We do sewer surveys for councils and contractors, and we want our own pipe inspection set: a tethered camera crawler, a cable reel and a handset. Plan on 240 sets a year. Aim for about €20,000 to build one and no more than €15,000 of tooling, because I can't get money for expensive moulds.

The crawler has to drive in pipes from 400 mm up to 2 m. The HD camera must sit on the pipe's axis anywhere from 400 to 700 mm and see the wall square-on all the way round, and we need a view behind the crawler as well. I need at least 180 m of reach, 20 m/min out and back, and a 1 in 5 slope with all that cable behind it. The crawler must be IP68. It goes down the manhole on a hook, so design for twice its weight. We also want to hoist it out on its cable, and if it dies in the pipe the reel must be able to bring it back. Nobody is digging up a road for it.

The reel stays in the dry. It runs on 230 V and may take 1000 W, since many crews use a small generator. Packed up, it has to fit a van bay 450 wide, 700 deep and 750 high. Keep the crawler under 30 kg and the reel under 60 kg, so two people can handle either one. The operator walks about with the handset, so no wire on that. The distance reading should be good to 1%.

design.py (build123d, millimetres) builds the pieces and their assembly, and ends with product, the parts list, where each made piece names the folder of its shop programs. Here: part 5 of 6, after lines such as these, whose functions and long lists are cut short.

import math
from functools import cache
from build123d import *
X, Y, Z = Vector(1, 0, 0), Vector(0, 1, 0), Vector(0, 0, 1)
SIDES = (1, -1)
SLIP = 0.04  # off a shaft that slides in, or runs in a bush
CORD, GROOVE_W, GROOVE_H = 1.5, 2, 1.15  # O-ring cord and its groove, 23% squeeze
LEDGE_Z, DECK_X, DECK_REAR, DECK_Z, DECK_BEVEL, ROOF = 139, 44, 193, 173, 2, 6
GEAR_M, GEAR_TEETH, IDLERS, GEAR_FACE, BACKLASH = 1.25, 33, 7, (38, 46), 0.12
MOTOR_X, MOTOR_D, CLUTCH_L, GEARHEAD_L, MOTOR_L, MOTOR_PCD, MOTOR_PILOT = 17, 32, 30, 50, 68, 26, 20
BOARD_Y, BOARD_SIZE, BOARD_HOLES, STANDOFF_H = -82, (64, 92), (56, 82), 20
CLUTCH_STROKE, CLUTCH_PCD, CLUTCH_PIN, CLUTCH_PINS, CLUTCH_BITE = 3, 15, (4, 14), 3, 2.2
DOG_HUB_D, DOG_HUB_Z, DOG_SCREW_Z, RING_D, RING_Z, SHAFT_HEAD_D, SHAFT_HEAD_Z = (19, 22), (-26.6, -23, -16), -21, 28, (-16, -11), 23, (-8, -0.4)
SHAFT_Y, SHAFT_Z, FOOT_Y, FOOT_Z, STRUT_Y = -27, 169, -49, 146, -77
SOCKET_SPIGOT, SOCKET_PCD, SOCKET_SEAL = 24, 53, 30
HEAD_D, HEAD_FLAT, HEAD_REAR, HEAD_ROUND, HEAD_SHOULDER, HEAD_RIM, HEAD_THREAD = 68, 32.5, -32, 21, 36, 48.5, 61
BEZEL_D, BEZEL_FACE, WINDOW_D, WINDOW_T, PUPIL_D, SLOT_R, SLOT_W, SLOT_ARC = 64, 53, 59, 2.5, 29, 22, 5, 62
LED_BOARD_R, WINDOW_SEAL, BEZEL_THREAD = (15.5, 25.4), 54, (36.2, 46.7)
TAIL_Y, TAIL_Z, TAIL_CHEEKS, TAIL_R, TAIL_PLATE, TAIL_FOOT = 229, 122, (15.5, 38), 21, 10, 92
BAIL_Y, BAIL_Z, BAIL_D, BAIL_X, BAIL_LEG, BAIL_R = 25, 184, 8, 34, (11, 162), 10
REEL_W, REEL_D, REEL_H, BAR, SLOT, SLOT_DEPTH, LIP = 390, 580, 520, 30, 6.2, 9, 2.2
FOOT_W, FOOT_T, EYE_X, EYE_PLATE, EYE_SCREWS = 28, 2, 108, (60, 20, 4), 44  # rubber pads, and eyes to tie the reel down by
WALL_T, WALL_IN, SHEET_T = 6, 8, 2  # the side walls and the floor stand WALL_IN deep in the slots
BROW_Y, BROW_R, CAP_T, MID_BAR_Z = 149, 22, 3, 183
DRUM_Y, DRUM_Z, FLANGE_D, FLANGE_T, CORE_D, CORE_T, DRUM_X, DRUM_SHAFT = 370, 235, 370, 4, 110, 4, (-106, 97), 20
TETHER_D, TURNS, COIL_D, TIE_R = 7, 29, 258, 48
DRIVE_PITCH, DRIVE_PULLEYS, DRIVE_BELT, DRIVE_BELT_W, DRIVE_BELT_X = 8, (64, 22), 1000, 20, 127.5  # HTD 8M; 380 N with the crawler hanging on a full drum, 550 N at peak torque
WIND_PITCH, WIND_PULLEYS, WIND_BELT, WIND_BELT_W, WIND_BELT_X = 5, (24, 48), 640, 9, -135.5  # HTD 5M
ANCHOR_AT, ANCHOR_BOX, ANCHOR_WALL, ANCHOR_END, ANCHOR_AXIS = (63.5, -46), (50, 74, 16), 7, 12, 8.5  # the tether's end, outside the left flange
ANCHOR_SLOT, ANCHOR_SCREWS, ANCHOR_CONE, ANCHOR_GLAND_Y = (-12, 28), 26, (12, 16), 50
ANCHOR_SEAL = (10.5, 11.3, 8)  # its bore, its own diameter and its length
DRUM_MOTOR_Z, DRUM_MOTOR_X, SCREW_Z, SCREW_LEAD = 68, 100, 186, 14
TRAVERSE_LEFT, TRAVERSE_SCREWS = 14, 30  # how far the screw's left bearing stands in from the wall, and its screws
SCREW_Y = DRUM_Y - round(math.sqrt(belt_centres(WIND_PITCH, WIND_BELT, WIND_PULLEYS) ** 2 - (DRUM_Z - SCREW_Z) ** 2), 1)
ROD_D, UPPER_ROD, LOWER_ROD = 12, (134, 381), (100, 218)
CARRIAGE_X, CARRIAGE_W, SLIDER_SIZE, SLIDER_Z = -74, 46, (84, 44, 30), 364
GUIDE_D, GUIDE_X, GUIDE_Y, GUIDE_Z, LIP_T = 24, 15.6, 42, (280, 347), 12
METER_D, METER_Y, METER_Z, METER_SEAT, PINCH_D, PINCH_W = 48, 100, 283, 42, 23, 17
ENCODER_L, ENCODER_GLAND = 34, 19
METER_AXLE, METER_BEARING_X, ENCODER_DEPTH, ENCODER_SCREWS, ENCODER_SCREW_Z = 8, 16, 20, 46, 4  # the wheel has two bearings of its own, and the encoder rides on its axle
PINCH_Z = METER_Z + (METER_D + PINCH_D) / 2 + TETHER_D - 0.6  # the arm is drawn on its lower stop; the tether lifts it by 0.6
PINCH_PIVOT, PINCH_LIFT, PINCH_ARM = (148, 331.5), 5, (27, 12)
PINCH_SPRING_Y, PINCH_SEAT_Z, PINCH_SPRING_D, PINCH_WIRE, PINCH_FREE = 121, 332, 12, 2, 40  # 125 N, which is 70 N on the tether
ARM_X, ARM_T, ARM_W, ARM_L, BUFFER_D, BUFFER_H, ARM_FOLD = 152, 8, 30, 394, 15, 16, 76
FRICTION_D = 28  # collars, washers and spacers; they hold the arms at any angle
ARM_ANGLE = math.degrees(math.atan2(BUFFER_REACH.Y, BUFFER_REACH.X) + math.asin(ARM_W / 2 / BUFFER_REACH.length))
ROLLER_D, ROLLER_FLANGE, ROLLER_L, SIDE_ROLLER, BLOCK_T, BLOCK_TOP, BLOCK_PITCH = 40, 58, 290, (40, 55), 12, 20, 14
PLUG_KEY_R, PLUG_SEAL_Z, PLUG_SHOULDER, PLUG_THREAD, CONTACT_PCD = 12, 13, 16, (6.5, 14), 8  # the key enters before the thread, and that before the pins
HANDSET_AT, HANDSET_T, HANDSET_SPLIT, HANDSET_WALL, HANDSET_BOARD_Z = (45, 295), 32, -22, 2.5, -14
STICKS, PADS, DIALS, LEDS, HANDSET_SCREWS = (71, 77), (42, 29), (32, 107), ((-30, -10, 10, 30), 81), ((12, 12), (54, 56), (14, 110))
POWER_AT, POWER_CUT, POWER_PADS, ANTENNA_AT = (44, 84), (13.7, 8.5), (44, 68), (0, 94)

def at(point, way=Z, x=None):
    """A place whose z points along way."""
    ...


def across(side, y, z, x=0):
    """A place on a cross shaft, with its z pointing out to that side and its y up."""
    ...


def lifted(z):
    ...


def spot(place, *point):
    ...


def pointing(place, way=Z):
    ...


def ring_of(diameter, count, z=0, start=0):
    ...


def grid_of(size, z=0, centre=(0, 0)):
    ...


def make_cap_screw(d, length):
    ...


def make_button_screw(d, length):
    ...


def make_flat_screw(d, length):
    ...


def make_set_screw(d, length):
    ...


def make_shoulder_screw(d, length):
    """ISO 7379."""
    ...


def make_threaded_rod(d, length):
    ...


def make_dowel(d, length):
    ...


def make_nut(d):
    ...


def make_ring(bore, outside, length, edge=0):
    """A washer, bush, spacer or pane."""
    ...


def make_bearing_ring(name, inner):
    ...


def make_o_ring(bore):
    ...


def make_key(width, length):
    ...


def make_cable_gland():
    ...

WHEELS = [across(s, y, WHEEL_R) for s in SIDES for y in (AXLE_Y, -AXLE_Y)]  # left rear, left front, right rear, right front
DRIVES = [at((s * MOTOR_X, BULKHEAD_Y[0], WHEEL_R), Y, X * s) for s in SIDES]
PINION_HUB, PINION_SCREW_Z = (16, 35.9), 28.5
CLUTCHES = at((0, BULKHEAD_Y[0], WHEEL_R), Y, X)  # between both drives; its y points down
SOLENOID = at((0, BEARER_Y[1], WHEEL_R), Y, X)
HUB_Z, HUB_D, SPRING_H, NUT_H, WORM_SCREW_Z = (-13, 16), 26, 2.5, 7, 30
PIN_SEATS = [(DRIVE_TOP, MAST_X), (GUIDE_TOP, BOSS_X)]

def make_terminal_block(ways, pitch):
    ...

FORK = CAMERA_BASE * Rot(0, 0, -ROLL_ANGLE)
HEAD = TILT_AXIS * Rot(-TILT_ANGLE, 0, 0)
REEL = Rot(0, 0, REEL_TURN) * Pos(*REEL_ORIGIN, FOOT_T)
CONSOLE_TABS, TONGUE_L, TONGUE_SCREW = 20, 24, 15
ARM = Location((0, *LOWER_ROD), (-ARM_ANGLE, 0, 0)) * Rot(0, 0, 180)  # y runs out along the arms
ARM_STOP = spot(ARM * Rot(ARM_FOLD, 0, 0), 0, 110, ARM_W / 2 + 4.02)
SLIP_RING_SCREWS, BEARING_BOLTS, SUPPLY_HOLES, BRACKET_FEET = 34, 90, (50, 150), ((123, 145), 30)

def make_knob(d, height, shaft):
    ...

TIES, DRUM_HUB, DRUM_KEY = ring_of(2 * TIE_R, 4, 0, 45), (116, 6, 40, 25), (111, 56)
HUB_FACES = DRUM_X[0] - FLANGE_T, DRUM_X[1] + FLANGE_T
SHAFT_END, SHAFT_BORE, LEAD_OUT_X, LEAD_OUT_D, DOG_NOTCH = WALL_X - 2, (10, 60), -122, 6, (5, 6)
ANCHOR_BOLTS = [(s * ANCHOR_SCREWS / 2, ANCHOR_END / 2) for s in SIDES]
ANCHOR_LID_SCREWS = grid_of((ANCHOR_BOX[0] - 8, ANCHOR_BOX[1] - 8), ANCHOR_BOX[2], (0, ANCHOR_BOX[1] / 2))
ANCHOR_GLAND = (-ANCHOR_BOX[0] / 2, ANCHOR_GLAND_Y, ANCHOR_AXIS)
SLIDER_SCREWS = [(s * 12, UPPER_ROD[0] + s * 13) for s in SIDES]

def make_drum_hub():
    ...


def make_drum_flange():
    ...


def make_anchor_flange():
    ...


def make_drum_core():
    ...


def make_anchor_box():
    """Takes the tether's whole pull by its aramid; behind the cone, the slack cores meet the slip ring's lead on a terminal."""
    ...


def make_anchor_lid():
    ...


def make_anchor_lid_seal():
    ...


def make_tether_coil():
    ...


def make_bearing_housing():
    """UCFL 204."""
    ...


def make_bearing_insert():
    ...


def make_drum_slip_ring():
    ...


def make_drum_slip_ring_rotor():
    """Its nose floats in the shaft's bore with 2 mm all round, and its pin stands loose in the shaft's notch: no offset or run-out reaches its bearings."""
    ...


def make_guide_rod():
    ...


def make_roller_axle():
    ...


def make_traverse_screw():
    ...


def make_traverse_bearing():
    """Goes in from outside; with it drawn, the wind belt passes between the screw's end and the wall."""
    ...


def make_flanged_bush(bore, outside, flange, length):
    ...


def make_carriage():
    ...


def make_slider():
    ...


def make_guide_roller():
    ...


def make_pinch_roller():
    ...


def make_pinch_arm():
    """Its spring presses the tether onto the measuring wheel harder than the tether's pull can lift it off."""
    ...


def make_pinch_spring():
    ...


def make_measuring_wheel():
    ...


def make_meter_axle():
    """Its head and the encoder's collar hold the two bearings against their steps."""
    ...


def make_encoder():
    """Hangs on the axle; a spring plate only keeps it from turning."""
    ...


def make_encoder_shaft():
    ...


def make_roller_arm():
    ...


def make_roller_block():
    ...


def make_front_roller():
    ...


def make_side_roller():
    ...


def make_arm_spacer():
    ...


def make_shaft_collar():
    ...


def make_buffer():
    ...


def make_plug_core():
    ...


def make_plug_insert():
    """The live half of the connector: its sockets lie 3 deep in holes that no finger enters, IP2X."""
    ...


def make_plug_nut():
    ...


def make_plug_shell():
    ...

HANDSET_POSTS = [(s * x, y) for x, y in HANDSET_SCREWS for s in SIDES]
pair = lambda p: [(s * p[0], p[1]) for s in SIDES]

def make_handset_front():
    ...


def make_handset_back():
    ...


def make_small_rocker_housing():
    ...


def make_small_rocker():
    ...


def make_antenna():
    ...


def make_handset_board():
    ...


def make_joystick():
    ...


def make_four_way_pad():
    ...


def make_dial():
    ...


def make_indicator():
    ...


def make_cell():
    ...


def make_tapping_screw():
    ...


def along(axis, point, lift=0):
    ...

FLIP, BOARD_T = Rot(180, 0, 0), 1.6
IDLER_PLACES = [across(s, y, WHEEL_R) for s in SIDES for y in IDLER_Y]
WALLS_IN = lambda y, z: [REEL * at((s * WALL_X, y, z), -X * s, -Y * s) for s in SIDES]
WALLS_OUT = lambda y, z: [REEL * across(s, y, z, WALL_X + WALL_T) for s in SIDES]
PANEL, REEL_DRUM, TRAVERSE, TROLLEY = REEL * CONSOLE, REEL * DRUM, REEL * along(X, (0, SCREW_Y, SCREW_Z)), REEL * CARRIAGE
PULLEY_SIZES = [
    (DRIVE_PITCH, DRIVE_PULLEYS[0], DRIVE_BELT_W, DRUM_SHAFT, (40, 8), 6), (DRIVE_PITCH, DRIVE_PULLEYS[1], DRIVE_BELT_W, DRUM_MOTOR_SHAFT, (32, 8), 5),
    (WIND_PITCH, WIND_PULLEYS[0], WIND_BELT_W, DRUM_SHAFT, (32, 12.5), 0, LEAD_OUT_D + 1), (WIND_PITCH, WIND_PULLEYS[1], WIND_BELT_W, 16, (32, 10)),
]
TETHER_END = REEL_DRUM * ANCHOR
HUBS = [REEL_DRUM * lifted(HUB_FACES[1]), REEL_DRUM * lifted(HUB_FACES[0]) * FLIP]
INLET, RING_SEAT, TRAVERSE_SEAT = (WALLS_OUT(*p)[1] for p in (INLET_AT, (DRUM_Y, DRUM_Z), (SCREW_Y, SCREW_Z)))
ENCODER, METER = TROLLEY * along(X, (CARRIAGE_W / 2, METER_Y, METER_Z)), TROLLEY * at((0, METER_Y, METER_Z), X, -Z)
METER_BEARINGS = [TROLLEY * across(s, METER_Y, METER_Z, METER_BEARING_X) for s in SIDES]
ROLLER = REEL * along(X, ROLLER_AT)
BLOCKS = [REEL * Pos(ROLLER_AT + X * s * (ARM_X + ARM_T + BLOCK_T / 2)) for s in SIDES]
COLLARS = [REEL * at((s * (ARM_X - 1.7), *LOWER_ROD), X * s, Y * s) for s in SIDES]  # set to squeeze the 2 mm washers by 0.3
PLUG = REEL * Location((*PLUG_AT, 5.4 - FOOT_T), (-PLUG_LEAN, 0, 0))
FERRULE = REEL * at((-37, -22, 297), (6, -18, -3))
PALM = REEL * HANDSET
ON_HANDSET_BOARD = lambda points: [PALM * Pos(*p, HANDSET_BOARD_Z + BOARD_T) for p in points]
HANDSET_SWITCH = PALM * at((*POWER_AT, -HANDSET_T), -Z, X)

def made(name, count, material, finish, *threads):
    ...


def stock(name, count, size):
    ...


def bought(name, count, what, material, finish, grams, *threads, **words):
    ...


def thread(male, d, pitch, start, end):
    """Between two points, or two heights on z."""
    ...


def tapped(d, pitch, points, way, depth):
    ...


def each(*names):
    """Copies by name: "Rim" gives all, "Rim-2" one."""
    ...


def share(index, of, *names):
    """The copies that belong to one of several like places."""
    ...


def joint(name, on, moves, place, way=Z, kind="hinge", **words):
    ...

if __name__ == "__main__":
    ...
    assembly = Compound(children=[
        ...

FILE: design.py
        REEL_DRUM * at((DRUM_SHAFT / 2 - 3.5, 0, DRUM_KEY[0]), X, Z) * make_key(6, DRUM_KEY[1]),  # Drum key-1
        REEL_DRUM * make_drum_core(),  # Drum core-1
        REEL_DRUM * lifted(DRUM_X[1]) * make_drum_flange(),  # Drum flange-1
        REEL_DRUM * lifted(HUB_FACES[0]) * make_anchor_flange(),  # Anchor flange-1
        TETHER_END * make_anchor_box(),  # Anchor box-1
        *[TETHER_END * at((*p, -FLANGE_T), -Z) * make_flat_screw(5, 12) for p in ANCHOR_BOLTS],  # Anchor box screw
        TETHER_END * at((0, 0, ANCHOR_AXIS), Y) * make_ring(TETHER_D, *ANCHOR_SEAL[1:], 0.6),  # Anchor seal-1
        TETHER_END * at((0, ANCHOR_END, ANCHOR_AXIS), Y) * make_ring(TETHER_D + 0.2, ANCHOR_CONE[0], ANCHOR_CONE[1], 0.3),  # Drum anchor-1
        TETHER_END * Pos(0, ANCHOR_GLAND_Y + 2, SHEET_T) * make_terminal_block(6, 5),  # Tether terminal-1
        TETHER_END * at(ANCHOR_GLAND, -X, Y) * make_cable_gland(),  # Cable gland-3
        TETHER_END * lifted(ANCHOR_BOX[2] - GROOVE_H / 2) * make_anchor_lid_seal(),  # Anchor lid seal-1
        TETHER_END * lifted(ANCHOR_BOX[2]) * make_anchor_lid(),  # Anchor lid-1
        *[TETHER_END * Pos(p) * lifted(SHEET_T) * make_flat_screw(3, 8) for p in ANCHOR_LID_SCREWS],  # Anchor lid screw
        REEL_DRUM * at((0, -SHAFT_BORE[0] / 2, LEAD_OUT_X), -Y) * make_ring(4.6, LEAD_OUT_D - SLIP, 12),  # Shaft liner-1
        *[p * make_drum_hub() for p in HUBS],  # Drum hub
        *[REEL_DRUM * Pos(x, y, HUB_FACES[1] + 12.5) * make_threaded_rod(6, 236) for x, y, _ in TIES],  # Tie rod
        *[p * Pos(x, y, DRUM_HUB[1]) * make_nut(6) for p in HUBS for x, y, _ in TIES],  # Tie nut
        REEL_DRUM * make_tether_coil(),  # Tether coil-1
        *[p * make_bearing_housing() for p in WALLS_IN(DRUM_Y, DRUM_Z)],  # Drum bearing housing
        *[p * make_bearing_insert() for p in WALLS_IN(DRUM_Y, DRUM_Z)],  # Drum bearing insert
        *[p * at((0, DRUM_SHAFT / 2 + 6, 29.2), Y) * make_set_screw(6, 6) for p in WALLS_IN(DRUM_Y, DRUM_Z)],  # Drum bearing screw
        *[p * Pos(s * BEARING_BOLTS / 2, 0, 0) * make_button_screw(10, 30) for p in WALLS_OUT(DRUM_Y, DRUM_Z) for s in SIDES],  # Drum bearing bolt
        *[p * Pos(s * BEARING_BOLTS / 2, 0, 12) * make_nut(10) for p in WALLS_IN(DRUM_Y, DRUM_Z) for s in SIDES],  # Drum bearing nut
        RING_SEAT * make_drum_slip_ring(),  # Drum slip ring stator-1
        RING_SEAT * make_drum_slip_ring_rotor(),  # Drum slip ring rotor-1
        *[RING_SEAT * Pos(0, s * SLIP_RING_SCREWS / 2, 2.5) * make_button_screw(3, 8) for s in SIDES],  # Slip ring screw
        *[REEL * along(X, (0, *p)) * make_guide_rod() for p in (UPPER_ROD, LOWER_ROD)],  # Guide rod
        *[p * make_button_screw(6, 20) for pair_of in zip(WALLS_OUT(*UPPER_ROD), WALLS_OUT(*LOWER_ROD)) for p in pair_of],  # Guide rod screw
        TRAVERSE * make_traverse_screw(),  # Traverse screw-1
        TRAVERSE * lifted(CARRIAGE_X - CARRIAGE_W / 2) * make_ring(20.1, 29.96, CARRIAGE_W),  # Traverse nut-1
        TROLLEY * at((0, SCREW_Y, SCREW_Z - 19.98), -Z) * make_set_screw(5, 5),  # Traverse nut screw-1
        WALLS_IN(SCREW_Y, SCREW_Z)[0] * FLIP * make_flanged_bush(12, 14, 20, WALL_T),  # Traverse bush-1
        TRAVERSE_SEAT * make_traverse_bearing(),  # Traverse bearing-1
        *[TRAVERSE_SEAT * Pos(p) * make_button_screw(4, 10) for p in ring_of(TRAVERSE_SCREWS, 2, 4, 90)],  # Traverse bearing screw
        TROLLEY * make_carriage(),  # Carriage-1
        TROLLEY * make_slider(),  # Slider-1
        *[TROLLEY * across(s, *UPPER_ROD, SLIDER_SIZE[0] / 2 - 15) * make_ring(12.06, 14.02, 15) for s in SIDES],  # Slider bush
        *[TROLLEY * Pos(*p, SLIDER_Z + SLIDER_SIZE[2] - 8) * make_cap_screw(5, 30) for p in SLIDER_SCREWS],  # Slider screw
        TROLLEY * at((0, UPPER_ROD[0] - SLIDER_SIZE[1] / 2, UPPER_ROD[1]), -Y) * make_button_screw(5, 10),  # Grease plug-1
        *[TROLLEY * Pos(s * GUIDE_X, GUIDE_Y, GUIDE_Z[0] + 0.3) * make_guide_roller() for s in SIDES],  # Guide roller
        *[TROLLEY * Pos(s * GUIDE_X, GUIDE_Y, GUIDE_Z[0] - LIP_T) * make_dowel(6, 90) for s in SIDES],  # Guide roller pin
        TROLLEY * make_pinch_arm(),  # Pinch arm-1
        TROLLEY * along(X, (-22.5, *PINCH_PIVOT)) * make_dowel(6, 45),  # Pinch arm pin-1
        TROLLEY * Pos(0, PINCH_SPRING_Y, PINCH_SEAT_Z) * make_pinch_spring(),  # Pinch spring-1
        TROLLEY * along(X, (0, METER_Y, PINCH_Z)) * make_pinch_roller(),  # Pinch roller-1
        TROLLEY * along(X, (-22.5, METER_Y, PINCH_Z)) * make_dowel(6, 45),  # Pinch roller pin-1
        METER * make_measuring_wheel(),  # Measuring wheel-1
        METER * lifted(-8) * make_ring(METER_SEAT - 1, METER_D, 14),  # Measuring tyre-1
        METER * at((0, 8.99, 10.5), Y) * make_set_screw(4, 5),  # Measuring wheel screw-1
        METER * make_meter_axle(),  # Meter axle-1
        *[p * make_bearing_ring("688", True) for p in METER_BEARINGS],  # Meter bearing inner
        *[p * make_bearing_ring("688", False) for p in METER_BEARINGS],  # Meter bearing outer
        ENCODER * make_encoder(),  # Encoder-1
        ENCODER * make_encoder_shaft(),  # Encoder shaft-1
        ENCODER * at((0, 8.99, ENCODER_SCREW_Z), Y) * make_set_screw(3, 5),  # Encoder shaft screw-1
        *[ENCODER * Pos(s * ENCODER_SCREWS / 2, 0, 0.5) * make_button_screw(3, 6) for s in SIDES],  # Encoder screw
        ENCODER * at((0, 19.5, ENCODER_GLAND), Y) * make_cable_gland(),  # Cable gland-4
        *[REEL * ARM * along(X, (-s * (ARM_X + ARM_T / 2), 0, 0)) * make_roller_arm() for s in SIDES],  # Roller arm
        *[REEL * across(s, *LOWER_ROD, ARM_X + ARM_T) * make_arm_spacer() for s in SIDES],  # Arm spacer
        *[p * make_ring(ROD_D + 0.2, FRICTION_D, 2) for p in COLLARS],  # Arm friction washer
        *[p * make_shaft_collar() for p in COLLARS],  # Arm collar
        *[p * at((0, ROD_D / 2 + 8, -6), Y) * make_set_screw(6, 8) for p in COLLARS],  # Arm collar screw
        *[REEL * Pos(s * (ARM_X + ARM_T / 2), BAR / 2, MID_BAR_Z + BAR / 2) * make_buffer() for s in SIDES],  # Arm buffer
        *[p * make_shoulder_screw(8, 30) for p in WALLS_IN(ARM_STOP.Y, ARM_STOP.Z)],  # Arm stop
        ROLLER * make_roller_axle(),  # Roller axle-1
        ROLLER * make_front_roller(),  # Front roller-1
        *[ROLLER * lifted(z) * make_ring(12.06, 14.02, 15) for z in (ARM_X - 15.5, 0.5 - ARM_X)],  # Front roller bush
        *[p * make_roller_block() for p in BLOCKS],  # Roller block
        *[p * across(s, 0, 0, BLOCK_T / 2) * make_button_screw(6, 35) for s, p in zip(SIDES, BLOCKS)],  # Roller axle screw
        *[p * Rot(-ARM_ANGLE, 0, 0) * across(s, BLOCK_PITCH, 0, BLOCK_T / 2) * make_button_screw(5, 20) for s, p in zip(SIDES, BLOCKS)],  # Roller block screw
        *[p * Pos(0, -2, BLOCK_TOP + 0.2) * make_side_roller() for p in BLOCKS],  # Side roller
        *[p * Pos(0, -2, BLOCK_TOP) * make_shoulder_screw(8, SIDE_ROLLER[1]) for p in BLOCKS],  # Side roller screw
        FERRULE * make_ring(TETHER_D, 14, 20, 1),  # Sleeve ferrule-1
        PLUG * make_plug_core(),  # Plug core-1
        PLUG * make_plug_nut(),  # Plug nut-1
        PLUG * make_plug_shell(),  # Plug shell-1
        PLUG * make_plug_insert(),  # Plug contacts-1
        PLUG * lifted(PLUG_SEAL_Z) * make_o_ring(17.5),  # Plug seal-1
        PLUG * Pos(0, PLUG_KEY_R, PLUG_SHOULDER - 11.5) * make_dowel(2, 16),  # Plug key-1
        PLUG * lifted(19) * make_ring(TETHER_D, 10.8, 20, 0.6),  # Tether seal-1
        PLUG * lifted(46) * make_ring(TETHER_D + 0.2, 17.8, 16, 0.5),  # Tether anchor-1
        PALM * make_handset_front(),  # Handset front-1
        PALM * make_handset_back(),  # Handset back-1
        PALM * lifted(HANDSET_BOARD_Z) * make_handset_board(),  # Handset board-1

        *[p * make_joystick() for p in ON_HANDSET_BOARD(pair(STICKS))],  # Joystick
        *[p * make_four_way_pad() for p in ON_HANDSET_BOARD(pair(PADS))],  # Four-way pad
        *[p * make_dial() for p in ON_HANDSET_BOARD(pair(DIALS))],  # Dial
        *[PALM * Pos(*p, 1.6) * make_knob(20, 12, 5.98) for p in pair(DIALS)],  # Dial knob
        *[p * make_indicator() for p in ON_HANDSET_BOARD((x, LEDS[1]) for x in LEDS[0])],  # Indicator
        PALM * Pos(0, 60, HANDSET_WALL - HANDSET_T) * make_cell(),  # Handset cell-1
        HANDSET_SWITCH * make_small_rocker_housing(),  # Handset switch-1
        HANDSET_SWITCH * make_small_rocker(),  # Handset rocker-1
        PALM * Pos(*ANTENNA_AT, -HANDSET_WALL) * make_antenna(),  # Antenna-1
        *[PALM * at((*p, HANDSET_BOARD_Z - 3), -Z) * make_tapping_screw() for p in HANDSET_POSTS],  # Handset screw
    ])

    ALU, BRASS, STEEL, CASE_STEEL, SHEET, PROFILE, ACETAL = "aluminium 6061-T6", "brass C360", "stainless steel 303", "case-hardening steel 16MnCr5", "aluminium 5052-H32", "aluminium 6063-T6", "acetal (POM)"
    SHAFT_STEEL = "stainless steel 420"  # hardened and ground where a seal's lip runs
    GOLD, BARE, BRIGHT, WHITE, BLACK, RUBBER, DARK = "#c9a55c anodised aluminium", "aluminium", "stainless steel", "white plastic", "black plastic", "black rubber", "blackened steel"
    PUSH_SOLENOID = "low-profile push solenoid 24 V, 40 mm, with flange, 12 ohm: 50 N over 3 mm at 48 W, holds at 12 W"
    WHEEL_MOTOR = "brushless gear motor 24 V 150 W, 32 mm, 15000 rpm, 16500 unloaded, planetary 150:1, Hall sensors"
    LIFT_DRIVE, MICRO = "gear motor 24 V 20 W, 28 mm, planetary 100:1", "gear motor 12 V 1 W, 12 mm, planetary 1000:1, encoder"
    DRUM_DRIVE, STRUT = "brushless gear motor 48 V 400 W, 60 mm, 3000 rpm, 4300 unloaded, planetary 16:1, Hall sensors, brake 1.3 N m with hand release, IP65", "gas spring with eyes 5/12, stainless, stroke 80, length 235, 60 N"
    STOP, ROCKER = "compact emergency stop, red mushroom of 30 mm, twist release, 2 NC, for a 22 mm hole", "lit rocker switch 250 V 16 A, two poles, 22 x 28.5"
    SMALL_ROCKER = "rocker switch 3 A, one pole, 13.7 x 8.5"
    DIAMOND, UNIT_BEARING = "self-reversing lead screw 20 x 14, stroke 196, with pawl nut", "oval flanged bearing unit UCFL204, bore 20"
    SENSOR, PAYOUT = "hollow-shaft potentiometer 10k, 28 mm", "incremental encoder 38 mm, blind hollow shaft 8, with spring plate, 600 pulses, 5 to 24 V"
    SMALL_RING, DRUM_RING = "capsule slip ring 12.5 mm, 12 ways, 2 A", "capsule slip ring 12.5 mm with flange and drive pin, 6 ways, 240 V 3 A"
    SHOULDER_6, SHOULDER_8 = thread(True, 5, 0.8, 0, -9.5), thread(True, 6, 1, 0, -11)

    def pulley(name, k, grams, note=""):
        pitch, teeth, belt, bore, hub = PULLEY_SIZES[k][:5]
        what = f"timing pulley round-tooth {pitch} mm, {teeth} teeth, for a belt {belt} wide, bore {bore}{note}"
        return bought(name, 1, what, ALU, BARE, grams, *tapped(5, 0.8, [(0, bore / 2, -belt / 2 - 2.5 - hub[1] / 2)], Y, (hub[0] - bore) / 2))

    bearing = lambda name, count, size: [stock(f"{name} bearing {ring}", count, f"BEARING {size}") for ring in ("inner", "outer")]
    o_ring = lambda name, count, bore: stock(name, count, f"ORING {bore}x{CORD}")
    cord = lambda name, count, grams: bought(name, count, f"O-ring of {CORD} mm cord, NBR 70, spliced to length", "rubber NBR", RUBBER, grams)
    lip_seal = lambda name, count, size, grams: bought(name, count, f"rotary shaft seal {size}, type A, nbr", "rubber NBR", RUBBER, grams)
    twin_seal = lambda name, count, size, grams: bought(name, count, f"double-acting rotary seal {size}, two sprung lips back to back, nbr", "rubber NBR", RUBBER, grams)
    bush = lambda name, count, size, grams: bought(name, count, f"wrapped bush {size}, PTFE-lined", "phosphor bronze", "bronze", grams)
    liner = lambda name, size, grams: bought(name, 1, f"nylon tube {size}, against chafing", "PA6", WHITE, grams)
    clinch_nut = lambda name, count, d, pitch: bought(name, count, f"self-clinching nut M{d} for 2 mm sheet", "steel C45", "zinc steel", round(0.04 * d * d, 1), thread(False, d, pitch, -1.4, d / 2))
    standoff = lambda name, count, d, pitch, length, stud: bought(
        name, count, f"hexagon standoff M{d} x {length}, male and female", BRASS, "brass", round(0.02 * d * d * length, 1), thread(True, d, pitch, 0, -stud), thread(False, d, pitch, length, max(length - 6, 0.5))
    )

    pieces = dict([
        made("Tub", 1, "brass CC754S", "brass"), made("Lid", 1, ALU, GOLD), made("Gland block", 1, ALU, GOLD), made("Lead clip", 1, ALU, GOLD),
        cord("Lid seal", 1, 2), o_ring("Gland block seal", 1, 20), stock("Lid screw", 14, "ISO4762 M3x12"), stock("Gland block screw", 2, "ISO4762 M3x12"), stock("Clip screw", 2, "ISO4762 M3x30"),
        bought("Cable gland", 4, "brass cable gland M10 x 1.5, IP68, for 4 to 6.5 mm", BRASS, "nickel", 9, thread(True, 10, 1.5, 0, -6)),
        bought("Sonde", 1, "locating sonde coil 512 Hz to 33 kHz, 24 V 2 W, potted in a plastic pod with M10 stem, IP68", "PA6-GF30", BLACK, 70, thread(True, 10, 1.5, -3, -17)),
        o_ring("Sonde seal", 1, 12), stock("Sonde nut", 1, "ISO4032 M10"),
        bought("Fill valve", 2, "gas fill valve M5 with seal and cap", BRASS, "nickel", 4, thread(True, 5, 0.8, 0, -5)),
        # wheel drive
        made("Motor bulkhead", 1, ALU, BARE), made("Board tray", 1, ALU, BARE), made("Gear plate", 2, "alloy steel 42CrMo4", DARK),
        stock("Plate screw", 8, "ISO10642 M4x12"), stock("Floor screw", 5, "ISO10642 M5x12"), o_ring("Floor screw seal", 5, 5.5), stock("Floor dowel", 1, "ISO2338 4x8"), stock("Gearhead screw", 8, "ISO7380 M3x10"),
        bought("Floor diamond pin", 1, "diamond locating pin 4 x 8", "steel C45", "steel", 0.7),
        made("Pinion bearer", 1, ALU, BARE), bush("Pinion bush", 2, "6 x 8 x 6", 1.1), stock("Bearer screw", 2, "ISO4762 M4x45"),
        made("Clutch case", 1, ALU, BARE), stock("Clutch case screw", 2, "ISO4762 M4x20"), stock("Clutch case dowel", 2, "ISO2338 3x10"),
        made("Clutch hub", 2, CASE_STEEL, "steel"), stock("Clutch hub screw", 2, "ISO4026 M3x6"), made("Clutch ring", 2, "steel C45", DARK), made("Clutch shaft", 2, CASE_STEEL, "steel"),
        bought("Clutch pin", 2 * CLUTCH_PINS, "hardened dowel pin ISO 8734, {} x {}".format(*CLUTCH_PIN), "bearing steel 100Cr6", "steel", 1.4),
        bought("Clutch bush", 2, "flanged bush 8 x 10 x 9.5, PTFE-lined", "phosphor bronze", "bronze", 2.9), made("Ring spring", 2, "stainless steel 304", BRIGHT),
        made("Clutch yoke", 1, "brass C260", "brass"), stock("Yoke screw", 1, "ISO7380 M3x8"), made("Shift rod", 1, STEEL, BRIGHT), made("Return spring", 1, "spring steel", "steel"),
        bought("Clutch solenoid", 1, PUSH_SOLENOID, "steel C45", "zinc steel", 170), bought("Solenoid plunger", 1, PUSH_SOLENOID, "steel C45", "steel", 25), stock("Solenoid screw", 4, "ISO4762 M3x8"),
        bought("Drive gearhead", 2, WHEEL_MOTOR, "steel C45", "steel", 240, *tapped(3, 0.5, ring_of(MOTOR_PCD, 4, 0, 45), -Z, 7)),
        bought("Drive motor", 2, WHEEL_MOTOR, "steel C45", "black paint", 310), bought("Drive shaft", 2, WHEEL_MOTOR, "steel C45", "steel", 10),
        bought("Bevel pinion", 2, "straight bevel gear, module 1.5, 15 teeth, hardened, D bore 8 x 7", "steel C45", DARK, 25, *tapped(4, 0.7, [(0, 3, PINION_SCREW_Z)], Y, 5)),
        bought("Bevel wheel", 2, "straight bevel gear, module 1.5, 30 teeth, hardened, bore 14 with keyway", "steel C45", DARK, 70), stock("Pinion screw", 2, "ISO4026 M4x4"),
        made("Axle spacer", 2, BRASS, "brass"), made("Idler gear", 14, CASE_STEEL, "steel"), made("Idler pin", 14, CASE_STEEL, "steel"), made("Axle gear", 4, CASE_STEEL, "steel"),
        bush("Idler bush", 14, "12 x 14 x 6", 2),
        bought("Converter", 1, "half-brick converter 100 to 200 V in, 24 V 500 W out, isolated", ALU, BLACK, 110), stock("Converter screw", 4, "ISO7380 M3x16"),
        standoff("Tall standoff", 4, 3, 0.5, STANDOFF_H, 6), made("Crawler board", 1, "FR4", "green plastic"), stock("Crawler board screw", 4, "ISO7380 M3x6"),
        bought("Wheel driver", 2, "brushless motor driver 24 V 8 A, 20 A peak, potted", ALU, BLACK, 45), stock("Wheel driver screw", 4, "ISO4762 M3x35"),
        # wheels
        made("Stub axle", 4, SHAFT_STEEL, BRIGHT), made("Axle carrier", 4, STEEL, BRIGHT), made("Extender", 4, ALU, BARE), made("Rim", 4, ALU, BARE), made("Tyre", 4, "rubber NR", RUBBER),
        *bearing("Axle", 8, "6902"), lip_seal("Axle seal", 8, "15 x 26 x 7", 4), o_ring("Axle carrier seal", 4, 33), stock("Axle carrier screw", 16, "ISO7380 M3x12"),
        bought("Axle key", 8, "parallel key DIN6885 A 5 x 5 x 18", "steel C45", "steel", 3.3),
        bought("Axle circlip", 4, "retaining ring DIN 471 for a 14 mm shaft", "spring steel", DARK, 0.65),
        bought("Extender washer", 4, "heavy washer DIN 7349 M6", "stainless steel 304", BRIGHT, 4.6), stock("Extender screw", 4, "ISO4762 M6x16"), stock("Rim screw", 24, "ISO7380 M5x12"),
        # lift
        made("Lift shaft", 1, SHAFT_STEEL, BRIGHT), made("Slip hub", 1, "steel C45", "steel", thread(True, HUB_D, 1, 8.5, HUB_Z[1])), made("Slip nut", 1, "steel C45", "steel", thread(False, HUB_D, 1, 0, NUT_H), *tapped(3, 0.5, [(0, HUB_D / 2, NUT_H / 2)], Y, 4.4)),
        made("Worm wheel", 1, "phosphor bronze", "bronze"), made("Worm", 1, CASE_STEEL, "steel"), made("Worm bracket", 1, ALU, BARE), made("Lift carrier", 2, ALU, GOLD),
        made("Pivot block", 2, ALU, GOLD, *tapped(6, 1, [(-5, FOOT_Y, FOOT_Z - LEDGE_Z)], X, 10), *tapped(5, 0.8, [(-5, STRUT_Y, FOOT_Z - LEDGE_Z)], X, 10)),
        made("Drive link", 2, "stainless steel 304", BRIGHT), made("Guide link", 2, "stainless steel 304", BRIGHT),
        made("Link pin", 6, STEEL, BRIGHT, thread(True, 6, 1, -2, -8)),
        bought("Lift key", 1, "parallel key DIN6885 A 5 x 5 x 18", "steel C45", "steel", 3.3), stock("Slip hub screw", 1, "ISO4026 M4x8"), stock("Slip nut screw", 1, "ISO4026 M3x4"),
        bought("Disc spring", 1, "disc spring 35 x 26.2 x 2, free height 2.8, 4300 N at 2.5", "spring steel", DARK, 6.6),
        *bearing("Lift", 2, "6902"), twin_seal("Lift seal", 2, "15 x 26 x 7", 4), o_ring("Lift carrier seal", 2, 31), stock("Lift carrier screw", 8, "ISO7380 M3x8"),
        bought("Lift sensor stator", 1, SENSOR, "PBT-GF30", BLACK, 6), bought("Lift sensor rotor", 1, SENSOR, "PBT-GF30", BLACK, 1),
        stock("Worm bracket screw", 4, "ISO7380 M4x12"), stock("Worm screw", 1, "ISO4026 M4x4"), *bearing("Worm front", 1, "6900"), *bearing("Worm rear", 1, "6901"),
        bought("Lift motor", 1, LIFT_DRIVE, "steel C45", "steel", 270), bought("Lift motor shaft", 1, LIFT_DRIVE, "steel C45", "steel", 5), stock("Lift motor screw", 2, "ISO4762 M3x12"),
        stock("Pivot block screw", 4, "ISO4762 M4x18"), bought("Drive link washer", 2, "large washer ISO 7093 M5", "stainless steel 304", BRIGHT, 1.5), stock("Drive link screw", 2, "ISO7380 M5x10"),
        bush("Link bush", 6, "8 x 10 x 6", 1.4), stock("Link clip", 6, "DIN6799 6"),
        bought("Gas spring tube", 2, STRUT, "stainless steel 316", BRIGHT, 55), bought("Gas spring rod", 2, STRUT, "stainless steel 316", "chrome", 25),
        bought("Gas spring screw", 4, "shoulder screw 6 x 10, M5, ISO 7379", "stainless steel 304", BRIGHT, 6, SHOULDER_6),
        bought("Gas spring spacer", 4, "spacer sleeve 6.2 x 10 x 3", "stainless steel 304", BRIGHT, 1.1),
        # lamp carrier
        made("Lamp carrier", 1, ALU, GOLD, *[t for s in SIDES for t in tapped(6, 1, [(s * x, *p) for p, x in PIN_SEATS], -X * s, 10)]),
        made("Lamp board", 2, "FR4", "white plastic"), made("Lamp bezel", 2, ALU, BARE), made("Carrier cover", 1, ALU, GOLD),
        cord("Lamp seal", 2, 0.4), cord("Cover seal", 1, 0.6), bought("Lamp lens", 6, "triple LED lens 21 mm with flange, 20 degrees", "PC", "clear", 2),
        bought("Lamp screw", 8, "self-sealing cap screw M2.5 x 12, O-ring under the head", "stainless steel 304", BRIGHT, 0.7, thread(True, 2.5, 0.45, 0, -12)),
        bought("Wire way plug", 1, "hex socket plug M6 x 6, thread coated with sealant", "stainless steel 304", BRIGHT, 0.9, thread(True, 6, 1, 0, -6)), stock("Cover screw", 6, "ISO7380 M3x10"),
        bought("Rear camera", 1, "sealed camera 20 mm with six LEDs, 12 V 1.5 W", "stainless steel 304", BLACK, 22),
        bought("Pressure lamp", 1, "signal lamp M8, two-lead LED, red or green by polarity, 10 mA, IP68", BRASS, "nickel", 7, thread(True, 8, 1.25, 0, -9)),
        bought("Terminal block", 1, "spring terminal block, 12 ways, 2.54 pitch, 6 A", "PA6", "green plastic", 6),
        made("Camera socket", 1, BRASS, "brass", thread(True, 38, 1, 5, 14)), o_ring("Socket seal", 1, SOCKET_SEAL), stock("Socket dowel", 1, "ISO2338 3x8"), stock("Socket screw", 4, "ISO10642 M3x10"),
        bought("Camera contacts", 2, "connector insert 16 mm, 10 gilt spring contacts, 3 A", "PPS-GF40", BLACK, 4),
        # camera
        made("Locking ring", 1, STEEL, BRIGHT, thread(False, 38, 1, 4.5, 14.5)), made("Camera spindle", 1, SHAFT_STEEL, BRIGHT), made("Roll gear", 1, BRASS, "brass"),
        made("Fork cap", 1, ALU, GOLD), made("Fork", 1, ALU, GOLD), made("Cheek cover", 2, ALU, GOLD), made("Trunnion", 2, SHAFT_STEEL, BRIGHT), made("Tilt gear", 1, BRASS, "brass"),
        made("Camera pinion", 2, BRASS, "brass"), made("Motor saddle", 1, ALU, BARE), made("Camera board", 1, "FR4", "green plastic"), made("LED ring board", 1, "FR4", BLACK),
        made("Camera head", 1, ALU, GOLD, thread(True, HEAD_THREAD, 1, HEAD_SHOULDER + 2, HEAD_RIM)), made("Camera bezel", 1, STEEL, BRIGHT, thread(False, HEAD_THREAD, 1, *BEZEL_THREAD)),
        o_ring("Spindle seal", 1, 22), stock("Key pin", 1, "ISO2338 2x6"), stock("Roll gear screw", 1, "ISO4026 M3x4"), stock("Roll magnet", 1, "MAGNET 3x3"),
        made("Pinion hub", 2, BRASS, "brass"), bought("Tolerance ring", 2, "tolerance ring 6 x 7 x 4, torque limiter, slips at 0.45 N m", "stainless spring steel 301", BRIGHT, 0.1),
        bought("Spindle circlip", 1, "retaining ring DIN 471 for a 25 mm shaft", "spring steel", DARK, 1.9),
        bought("Camera slip ring stator", 1, SMALL_RING, "PC", BLACK, 4), bought("Camera slip ring rotor", 1, SMALL_RING, "PC", BLACK, 1),
        *bearing("Roll", 2, "6805"), twin_seal("Roll seal", 1, "28 x 38 x 5", 4), o_ring("Fork cap seal", 1, 67),
        bought("Camera motor", 2, MICRO, "steel C45", "steel", 14), bought("Camera motor shaft", 2, MICRO, "steel C45", "steel", 0.6), stock("Camera motor screw", 2, "ISO4026 M3x3"),
        standoff("Small standoff", 2, 2, 0.4, 4, 4), stock("Camera board screw", 2, "ISO4762 M2x4"),
        cord("Cheek seal", 2, 0.4), stock("Fork cap screw", 2, "ISO10642 M3x16"),
        bought("Cheek screw", 4, "self-sealing countersunk screw M3 x 12, O-ring under the head, thread coated with sealant", "stainless steel 304", BRIGHT, 0.7, thread(True, 3, 0.5, -2, -12)),
        *bearing("Tilt", 2, "688"), twin_seal("Tilt seal", 2, "8 x 16 x 4", 1), stock("Saddle screw", 2, "ISO4762 M2.5x16"),
        bought("Zoom module", 1, "block camera 1920 x 1080, 10x zoom, heated lens, 12 V 3 W", "PC", BLACK, 75), stock("Zoom module screw", 2, "ISO4762 M2x6"),
        liner("Tilt liner", "4.5 x 3.5 x 21.5", 0.2), o_ring("Window seal", 1, WINDOW_SEAL),
        bought("Window", 1, f"sapphire window {WINDOW_D} x {WINDOW_T}", "glass", "clear", 27),
        # tail and bail
        made("Tail seat", 1, STEEL, BRIGHT, *[t for s in SIDES for t in tapped(16, 1, [(s * (TAIL_CHEEKS[1] - GROOVE_H), TAIL_Y, TAIL_Z)], -X * s, 7.4)]),
        made("Tail swivel", 1, STEEL, BRIGHT, thread(True, 30, 1.5, 23, 40)), made("Tail trunnion", 2, STEEL, BRIGHT),
        made("Tail cover", 2, STEEL, BRIGHT, thread(True, 16, 1, TAIL_CHEEKS[1] - 7.5, TAIL_CHEEKS[1] - 2)),
        o_ring("Tail seat seal", 1, 11), o_ring("Tail trunnion seal", 2, 11), stock("Tail seat screw", 4, "ISO4762 M5x12"), stock("Tail stop pin", 1, "ISO2338 6x45"),
        o_ring("Tail cover seal", 2, 16), liner("Tail liner", "7.5 x 6.3 x 15.5", 0.2),
        bought("Tail contacts", 1, "connector insert 20 mm, 6 gilt pins, 250 V 5 A", "PPS-GF40", BLACK, 4),
        made("Bail", 1, "stainless steel 304", BRIGHT, *[thread(True, BAIL_D, 1.25, (s * BAIL_X, BAIL_LEG[0], 0), (s * BAIL_X, BAIL_LEG[0] + 12, 0)) for s in SIDES]),
        made("Bail eye", 2, STEEL, BRIGHT, *tapped(BAIL_D, 1.25, [(0, BAIL_LEG[0] + 11, 0)], -Y, 12)),
        bought("Bail screw", 2, "shoulder screw 8 x 12, M6, ISO 7379", "stainless steel 304", BRIGHT, 12, SHOULDER_8),
        # reel frame
        *[
            bought(
                name, count, "corner connector for three profiles 30 x 30, slot 6", "zinc", finish, 150,
                *[t for a in (X, Y, Z) for b in (X, Y, Z) if a != b for t in tapped(5, 0.8, [a * (BAR / 2 + TONGUE_SCREW) - b * (BAR / 2 - 1)], b, 4.7)],
            )
            for name, count, finish in (("Corner cube", 4, "black paint"), ("Top corner cube", 2, "light grey paint"))
        ],
        stock("Corner screw", 36, "ISO4026 M5x8"), bought("Foot", 4, f"self-adhesive rubber pad {FOOT_W} x {FOOT_W} x {FOOT_T}", "rubber", RUBBER, 2),
        bought("Anchor eye", 2, "oblong pad eye 60 x 20, 6 mm loop, two holes for M5, working load 3 kN", "stainless steel 316", BRIGHT, 42), stock("Anchor eye screw", 4, "ISO7380 M5x25"),
        made("Rear pane", 1, "PC", "clear"), stock("Rear pane screw", 6, "ISO7380 M4x25"), bought("Rear pane washer", 6, "large washer ISO 7093 M4", "stainless steel 304", BRIGHT, 0.8),
        *[made(name, 2, PROFILE, BARE) for name in ("Bottom rail", "Top rail", "Rear post", "Front post", "Sloping post", "Panel angle")],
        *[made(name, 1, PROFILE, BARE) for name in ("Sill bar", "Rear sill", "Rear cross bar", "Middle bar", "Brow bar")],
        *[made(name, 1, SHEET, BARE) for name in ("Right wall", "Left wall", "Reel floor", "Front panel", "Top panel", "Control panel", "Control box", "Drip cover")],
        stock("Drip cover screw", 4, "ISO7380 M4x8"), bought("Drip cover grommet", 3, "rubber grommet, hole 30, bore 24, panel 2", "rubber", RUBBER, 4),
        bought("Top window", 1, "smoked acrylic pane 133 x 157 x 3, cut to size", "acrylic", "dark grey plastic", 74), stock("Rail screw", 4, "ISO7380 M4x20"),
        made("Right brow cap", 1, ACETAL, BLACK), made("Left brow cap", 1, ACETAL, BLACK),
        stock("Middle bar screw", 2, "ISO7380 M6x45"), stock("Brow screw", 2, "ISO7380 M6x40"), stock("Post screw", 2, "ISO7380 M4x20"), stock("Slope screw", 4, "ISO7380 M4x20"),
        bought("Middle bar washer", 2, "large washer ISO 7093 M6", "stainless steel 304", BRIGHT, 2.8),
        stock("Angle screw", 4, "ISO7380 M4x25"), stock("Front panel screw", 6, "ISO7380 M4x6"), stock("Top panel screw", 4, "ISO7380 M4x25"),
        stock("Control panel screw", 4, "ISO7380 M4x25"), stock("Control box screw", 6, "ISO7380 M3x6"), clinch_nut("Control box nut", 6, 3, 0.5),
        # reel electrics
        bought("Line unit", 1, "tether line unit: isolated converter 48 V to 190 V 600 W, video modem and Wi-Fi", ALU, BARE, 1100, *tapped(4, 0.7, [(s * 55, 0, 0) for s in SIDES], -Z, 8)),
        stock("Line unit screw", 2, "ISO7380 M4x8"), bought("Power switch", 1, ROCKER, "PA6", BLACK, 9), bought("Power rocker", 1, ROCKER, "PC", "red plastic", 2),
        bought("Mode switch", 1, "rotary switch, 3 positions, M7 bush, 6 mm shaft", "zinc", "steel", 9, thread(True, 7, 0.75, 0, 7)),
        bought("Speed control", 1, "potentiometer 10k, 16 mm, M7 bush, 6 mm shaft", "zinc", "steel", 7, thread(True, 7, 0.75, 0, 7)),
        bought("Control nut", 2, "panel nut M7 x 0.75", BRASS, "nickel", 0.9, thread(False, 7, 0.75, 0, 2.5)), bought("Panel knob", 2, "control knob 30 mm, push-on, for a 6 mm shaft", "ABS", BLACK, 6),
        bought("Stop button body", 1, STOP, "PA6", "yellow plastic", 25, thread(True, 22, 1, 0, -20)), bought("Stop button head", 1, STOP, "PA6", "red plastic", 8),
        bought("Stop button nut", 1, STOP, "PA6", BLACK, 2, thread(False, 22, 1, 0, 4)),
        bought("Mains inlet", 1, "IEC 60320 C14 inlet with fuse drawer, 250 V, fuse 10 A", "PA6", BLACK, 16), stock("Inlet screw", 2, "ISO7380 M3x8"),
        bought("Earth terminal", 8, "insulated ring terminal for M4, 1.5 mm2", "copper", "tin", 0.8), stock("Earth stud", 7, "ISO7380 M4x8"), clinch_nut("Earth nut", 1, 4, 0.7),
        bought("Earth washer", 8, "serrated lock washer DIN 6798 A 4.3", "stainless spring steel 301", BRIGHT, 0.15),
        bought("Inlet boot", 1, "insulating boot for a fused C14 inlet", "rubber", RUBBER, 8), bought("Cable clip", 2, "self-adhesive loom clip with hinged strap, 66 wide", "PA6", WHITE, 4),
        bought("Grommet", 1, "rubber grommet, hole 12, bore 7, panel 6", "rubber", RUBBER, 1),
        bought("Power supply", 1, "fanless enclosed power supply 48 V 1000 W, 100 to 240 V in, cooled through its base, with terminal cover", ALU, BARE, 1700, *tapped(4, 0.7, grid_of(SUPPLY_HOLES), Z, 5)), stock("Power supply screw", 4, "ISO7380 M4x10"),
        standoff("Short standoff", 4, 3, 0.5, 8, 6), made("Reel board", 1, "FR4", "green plastic"), stock("Reel board screw", 4, "ISO7380 M3x6"),
        bought("Drum driver", 1, "brushless motor driver 48 V 12 A, 20 A peak, with brake output and torque limit input", ALU, BLACK, 230), stock("Drum driver screw", 2, "ISO4762 M4x30"),
        bought("Contactor", 1, "contactor 60 V 25 A, coil 48 V 2 W", "PA6", BLACK, 120), stock("Contactor screw", 2, "ISO4762 M4x40"),
        bought("Brake chopper", 1, "brake chopper for 48 V, switches at 54 V, with resistor, takes 200 W for 30 s", ALU, BLACK, 260), stock("Brake chopper screw", 2, "ISO4762 M4x30"),
        # drum
        made("Motor bracket", 1, "mild steel S235", "zinc steel"), stock("Motor bracket screw", 4, "ISO7380 M6x10"), stock("Drum motor screw", 4, "ISO7380 M5x12"),
        bought("Drum motor", 1, DRUM_DRIVE, "steel C45", "black paint", 3400, *tapped(5, 0.8, ring_of(50, 4, 0, 45), -Z, 11)), bought("Drum motor shaft", 1, DRUM_DRIVE, "steel C45", "steel", 68),
        pulley("Drum pulley", 0, 700, ", webbed"), pulley("Motor pulley", 1, 145), pulley("Wind pulley", 2, 45, ", hub cross-drilled 7"), pulley("Traverse pulley", 3, 170), stock("Pulley screw", 4, "ISO4026 M5x8"),
        bought("Drive belt", 1, f"timing belt round-tooth {DRIVE_PITCH} mm, {DRIVE_BELT_W} wide, endless, {DRIVE_BELT} long, high-power grade, working pull 1150 N", "rubber", RUBBER, 115, flexible=True),
        bought("Wind belt", 1, f"timing belt round-tooth {WIND_PITCH} mm, {WIND_BELT_W} wide, endless, {WIND_BELT} long", "rubber", RUBBER, 21, flexible=True),
        made("Drum shaft", 1, "stainless steel 304", BRIGHT), made("Drum core", 1, ALU, BARE), made("Drum hub", 2, ALU, BARE),
        *[made(name, 1, SHEET, "black anodised aluminium") for name in ("Drum flange", "Anchor flange")],
        made("Anchor box", 1, ALU, BARE), stock("Anchor box screw", 2, "ISO10642 M5x12"), made("Anchor lid", 1, SHEET, BARE), stock("Anchor lid screw", 4, "ISO10642 M3x8"), cord("Anchor lid seal", 1, 0.4),
        bought("Drum anchor", 1, "cone anchor {} x {}, potted on the aramid of a 7 mm cable".format(*ANCHOR_CONE), BRASS, "brass", 9),
        bought("Anchor seal", 1, "cable seal 7 x 11.3 x 8 for a 10.5 mm bore, NBR 60", "rubber NBR", RUBBER, 0.5), liner("Shaft liner", "6 x 4.6 x 12", 0.2),
        bought("Tether terminal", 1, "spring terminal block, 6 ways, 5 pitch, 250 V 10 A", "PA6", "green plastic", 6),
        bought("Drum key", 1, "parallel key DIN6885 A 6 x 6 x 56", "steel C45", "steel", 15.5), stock("Tie rod", 4, "ROD M6x236"), stock("Tie nut", 8, "ISO4032 M6"),
        bought("Tether coil", 1, "tether cable 7 mm, six cores, aramid, polyurethane, 200 m", "TPU", "#4fb51e plastic", 11000, flexible=True),
        bought("Drum bearing housing", 2, UNIT_BEARING, "cast iron", "black paint", 380), bought("Drum bearing insert", 2, UNIT_BEARING, "bearing steel 100Cr6", "steel", 75, *tapped(6, 1, [(0, 10, 29.2)], Y, 4)),
        stock("Drum bearing screw", 2, "ISO4026 M6x6"), stock("Drum bearing bolt", 4, "ISO7380 M10x30"), stock("Drum bearing nut", 4, "ISO4032 M10"),
        bought("Drum slip ring stator", 1, DRUM_RING, "PC", BLACK, 9), bought("Drum slip ring rotor", 1, DRUM_RING, "PC", BLACK, 8), stock("Slip ring screw", 2, "ISO7380 M3x8"),
        # level wind
        made("Guide rod", 2, STEEL, BRIGHT), stock("Guide rod screw", 4, "ISO7380 M6x20"), made("Carriage", 1, ALU, BARE), made("Slider", 1, ALU, BARE),
        bought("Traverse screw", 1, DIAMOND, "steel C45", DARK, 740), bought("Traverse nut", 1, DIAMOND, "phosphor bronze", "bronze", 150), stock("Traverse nut screw", 1, "ISO4026 M5x5"),
        made("Traverse bearing", 1, ACETAL, WHITE), stock("Traverse bearing screw", 2, "ISO7380 M4x10"),
        bought("Traverse bush", 1, "flanged bush 12 x 14 x 7, PTFE-lined", "phosphor bronze", "bronze", 3.5), bush("Slider bush", 2, "12 x 14 x 15", 5),
        stock("Slider screw", 2, "ISO4762 M5x30"), stock("Grease plug", 1, "ISO7380 M5x10"),
        made("Guide roller", 2, ACETAL, WHITE), made("Pinch roller", 1, ACETAL, WHITE), made("Measuring wheel", 1, ALU, BARE),
        made("Pinch arm", 1, ALU, BARE), made("Pinch spring", 1, "stainless steel 304", BRIGHT), stock("Pinch arm pin", 1, "ISO2338 6x45"),
        bought("Measuring tyre", 1, "ribbed polyurethane tyre 41 x 48 x 14 for a measuring wheel, 90 Shore A", "TPU", BLACK, 7),
        stock("Guide roller pin", 2, "ISO2338 6x90"), stock("Pinch roller pin", 1, "ISO2338 6x45"), stock("Measuring wheel screw", 1, "ISO4026 M4x5"),
        made("Meter axle", 1, STEEL, BRIGHT), *bearing("Meter", 2, "688"), stock("Encoder shaft screw", 1, "ISO4026 M3x5"), stock("Encoder screw", 2, "ISO7380 M3x6"),
        bought("Encoder", 1, PAYOUT, ALU, "black paint", 85, *tapped(10, 1.5, [(0, 19.5, ENCODER_GLAND)], -Y, 7)),
        bought("Encoder shaft", 1, PAYOUT, "stainless steel 304", BRIGHT, 15, *tapped(3, 0.5, [(0, METER_AXLE / 2, ENCODER_SCREW_Z)], Y, 5)),
        # roller arms and plug
        made("Roller arm", 2, ALU, BARE), made("Arm spacer", 2, ACETAL, WHITE), made("Roller axle", 1, STEEL, BRIGHT), made("Front roller", 1, ACETAL, WHITE),
        made("Roller block", 2, ALU, BARE), made("Side roller", 2, ACETAL, WHITE), bush("Front roller bush", 2, "12 x 14 x 15", 5),
        bought("Arm buffer", 2, "polyurethane buffer 15 x 16, 95 Shore A, with stud M4", "TPU", BLACK, 6, thread(True, 4, 0.7, 0, -12)),
        bought("Arm friction washer", 2, "rubber washer 12.2 x 28 x 2, NBR 70", "rubber NBR", RUBBER, 1.2), stock("Arm collar screw", 2, "ISO4026 M6x8"),
        bought("Arm collar", 2, "set collar 12 x 28 x 12", "stainless steel 304", BRIGHT, 46, *tapped(6, 1, [(0, ROD_D / 2, -6)], Y, 8)),
        bought("Arm stop", 2, "shoulder screw 8 x 30, M6, ISO 7379", "stainless steel 304", BRIGHT, 19, SHOULDER_8),
        bought("Side roller screw", 2, "shoulder screw 8 x 55, M6, ISO 7379", "stainless steel 304", BRIGHT, 29, SHOULDER_8),
        stock("Roller axle screw", 2, "ISO7380 M6x35"), stock("Roller block screw", 2, "ISO7380 M5x20"),
        bought("Sleeve ferrule", 1, "crimp ferrule 14 x 20 for a cable sleeve", "stainless steel 304", BRIGHT, 8),
        made("Plug core", 1, STEEL, BRIGHT, thread(True, 22, 1, 28, 40)), made("Plug nut", 1, STEEL, BRIGHT, thread(False, 30, 1.5, *PLUG_THREAD)), made("Plug shell", 1, STEEL, BRIGHT, thread(False, 22, 1, 25.5, 40)),
        bought("Plug contacts", 1, "connector insert 16 mm, 6 recessed sockets, finger-proof IP2X, 250 V 5 A", "PPS-GF40", BLACK, 5), o_ring("Plug seal", 1, 17.5), stock("Plug key", 1, "ISO2338 2x16"),
        bought("Tether seal", 1, "cable seal 7 x 10.8 x 20 for a 10 mm bore, NBR 60", "rubber NBR", RUBBER, 1.2),
        bought("Tether anchor", 1, "cone anchor 18 x 16, potted on the aramid of a 7 mm cable", BRASS, "brass", 25),
        # handset
        made("Handset front", 1, "PA12", "#8f97a8 plastic"), made("Handset back", 1, "PA12", "dark grey plastic"), made("Handset board", 1, "FR4", "green plastic"),
        bought("Joystick", 2, "thumb joystick, two axes, 10k, with boot", "PA6", BLACK, 14), bought("Four-way pad", 2, "navigation switch, four ways and push, with cap", "PA6", BLACK, 8),
        bought("Dial", 2, "board potentiometer 10k, 9 mm, 6 mm shaft", "PA6", BLACK, 3), bought("Dial knob", 2, "control knob 20 mm, push-on, for a 6 mm shaft", "ABS", BLACK, 3),
        bought("Indicator", 4, "LED 4 mm on a spacer, green 10 mA", "PC", "dark grey plastic", 0.3),
        bought("Handset cell", 1, "lithium pouch cell 3.7 V 3000 mAh with protection and thermistor", "aluminium 1050-H14", BARE, 52), stock("Handset screw", 6, "TAPPING 2.9x13"),
        bought("Handset switch", 1, SMALL_ROCKER, "PA6", BLACK, 1.2), bought("Handset rocker", 1, SMALL_ROCKER, "PA6", BLACK, 0.3),
        bought("Antenna", 1, "self-adhesive antenna 2.4 GHz, 35 x 7, with U.FL lead", "PET", BLACK, 0.5),
    ])

    WHEEL_NAMES, HANDS = ["left rear wheel", "left front wheel", "right rear wheel", "right front wheel"], ["left", "right"]
    IDLER_NAMES = [f"{hand} idler {k + 1}" for hand in HANDS for k in range(IDLERS)]
    WHEEL_PARTS = ("Stub axle", "Axle bearing inner", "Axle key", "Axle circlip", "Axle gear", "Extender", "Extender washer", "Extender screw", "Rim", "Tyre", "Rim screw")
    moving = {
        **{name: share(k, 4, *WHEEL_PARTS) + [f"{'Axle spacer' if k % 2 else 'Bevel wheel'}-{k // 2 + 1}"] for k, name in enumerate(WHEEL_NAMES)},
        **{name: share(k, 2 * IDLERS, "Idler gear", "Idler bush") for k, name in enumerate(IDLER_NAMES)},
        **{f"{hand} pinion": share(k, 2, "Drive shaft", "Clutch hub", "Clutch hub screw", "Ring spring", "Clutch shaft", "Bevel pinion", "Pinion screw") for k, hand in enumerate(HANDS)},
        **{f"{hand} clutch ring": share(k, 2, "Clutch ring", "Clutch pin") for k, hand in enumerate(HANDS)},
        "clutch yoke": each("Clutch yoke", "Yoke screw", "Shift rod"),
        "solenoid plunger": each("Solenoid plunger"),
        "worm": each("Worm", "Worm screw", "Worm front bearing inner", "Worm rear bearing inner", "Lift motor shaft"),
        "lift arms": each(
            "Lift shaft", "Lift key", "Slip hub", "Slip hub screw", "Worm wheel", "Disc spring", "Slip nut", "Slip nut screw", "Lift bearing inner", "Lift sensor rotor", "Drive link", "Drive link washer",
            "Drive link screw", "Link bush-1", "Link bush-4", "Gas spring screw-1", "Gas spring screw-3", "Gas spring spacer-1", "Gas spring spacer-3",
        ),
        **{f"{hand} guide link": [f"Guide link-{k + 1}", *share(k, 2, "Link bush")[1:]] for k, hand in enumerate(HANDS)},
        **{f"{hand} gas {part}": [f"Gas spring {part}-{k + 1}"] for k, hand in enumerate(HANDS) for part in ("tube", "rod")},
        "carrier": each(
            "Lamp carrier", "Lamp board", "Lamp seal", "Lamp bezel", "Lamp lens", "Lamp screw", "Wire way plug", "Cover seal", "Carrier cover", "Cover screw", "Rear camera", "Pressure lamp", "Terminal block",
            "Cable gland-2", "Link pin-1", "Link pin-2", "Link pin-4", "Link pin-5", "Link clip-1", "Link clip-3", "Link clip-4", "Link clip-6", "Camera socket", "Socket seal", "Socket dowel", "Socket screw",
            "Camera contacts", "Locking ring", "Camera spindle", "Spindle seal", "Key pin", "Roll gear", "Roll gear screw", "Roll magnet", "Spindle circlip", "Camera slip ring stator", "Roll bearing inner",
        ),
        "fork": each(
            "Fork cap", "Roll bearing outer", "Roll seal", "Fork cap seal", "Fill valve-2", "Camera motor-1", "Camera motor screw-1", "Small standoff", "Camera board", "Camera board screw", "Fork",
            "Camera slip ring rotor", "Cheek cover", "Cheek seal", "Fork cap screw", "Cheek screw", "Trunnion", "Tilt liner", "Tilt gear", "Tilt bearing inner",
        ),
        "head": each(
            "Camera head", "Tilt bearing outer", "Tilt seal", "Motor saddle", "Saddle screw", "Camera motor-2", "Camera motor screw-2", "Zoom module", "LED ring board", "Zoom module screw",
            "Window seal", "Window", "Camera bezel",
        ),
        **{f"{axis} pinion": share(k, 2, "Camera motor shaft", "Pinion hub", "Tolerance ring", "Camera pinion") for k, axis in enumerate(("roll", "tilt"))},
        "tail": each("Tail swivel", "Tail contacts", "Tail stop pin", "Tail trunnion", "Tail trunnion seal", "Tail liner"),
        "bail": each("Bail", "Bail eye"),
        "drum": each(
            "Drum shaft", "Drum key", "Drum core", "Drum flange", "Drum hub", "Tie rod", "Tie nut", "Tether coil", "Drum pulley", "Wind pulley", "Pulley screw-1", "Pulley screw-3",
            "Drum bearing insert", "Drum bearing screw", "Drum slip ring rotor", "Anchor flange", "Anchor box", "Anchor box screw", "Anchor seal", "Drum anchor", "Tether terminal", "Cable gland-3",
            "Anchor lid seal", "Anchor lid", "Anchor lid screw", "Shaft liner",
        ),
        "drum motor": each("Drum motor shaft", "Motor pulley", "Pulley screw-2"),
        "traverse screw": each("Traverse screw", "Traverse pulley", "Pulley screw-4"),
        "carriage": each(
            "Carriage", "Traverse nut", "Traverse nut screw", "Slider", "Slider bush", "Slider screw", "Grease plug", "Guide roller pin", "Pinch arm pin", "Pinch spring", "Meter bearing outer",
            "Encoder", "Encoder screw", "Cable gland-4",
        ),
        **{f"guide roller {k}": [f"Guide roller-{k}"] for k in (1, 2)},
        "pinch arm": each("Pinch arm", "Pinch roller pin"),
        "pinch roller": each("Pinch roller"),
        "measuring wheel": each("Measuring wheel", "Measuring tyre", "Measuring wheel screw", "Meter axle", "Meter bearing inner", "Encoder shaft", "Encoder shaft screw"),
        "roller arms": each("Roller arm", "Roller axle", "Roller block", "Roller axle screw", "Roller block screw", "Side roller screw"),
        "front roller": each("Front roller", "Front roller bush"),
        **{f"side roller {k}": [f"Side roller-{k}"] for k in (1, 2)},
    }
    rest = [c for c in each(*pieces) if not any(c in copies for copies in moving.values())]
    bodies = {"chassis": rest[: rest.index("Corner cube-1")], "reel": rest[rest.index("Corner cube-1") :], **moving}

    HERE = Location()
    RX, RY, SLOPE_OUT = pointing(REEL, X), pointing(REEL, Y), pointing(PANEL)
    AHEAD, LOOK = pointing(FORK), pointing(HEAD)
    TRAIN = [[WHEEL_NAMES[2 * k], *IDLER_NAMES[k * IDLERS : (k + 1) * IDLERS], WHEEL_NAMES[2 * k + 1]] for k in (0, 1)]
    gear_of = lambda body: next(c for c in bodies[body] if c.startswith(("Axle gear", "Idler gear")))
    TRAVEL = (DRUM_X[0] + TETHER_D / 2 - CARRIAGE_X, DRUM_X[1] - TETHER_D / 2 - CARRIAGE_X)

    joints = [
        *[joint(name, "chassis", name, Pos(spot(p, 0, 0, GEAR_FACE[0])), X) for name, p in zip(WHEEL_NAMES + IDLER_NAMES, WHEELS + IDLER_PLACES)],
        *[joint(f"{hand} pinion", "chassis", f"{hand} pinion", p) for hand, p in zip(HANDS, DRIVES)],
        joint("clutch solenoid", "chassis", "solenoid plunger", SOLENOID, kind="slide", range=[0, CLUTCH_STROKE]),
        joint("clutch yoke", "chassis", "clutch yoke", CLUTCHES, kind="slide", range=[0, CLUTCH_STROKE]),
        *[joint(f"{hand} clutch ring", f"{hand} pinion", f"{hand} clutch ring", p * lifted(RING_Z[1]), kind="slide", range=[0, CLUTCH_STROKE]) for hand, p in zip(HANDS, DRIVES)],
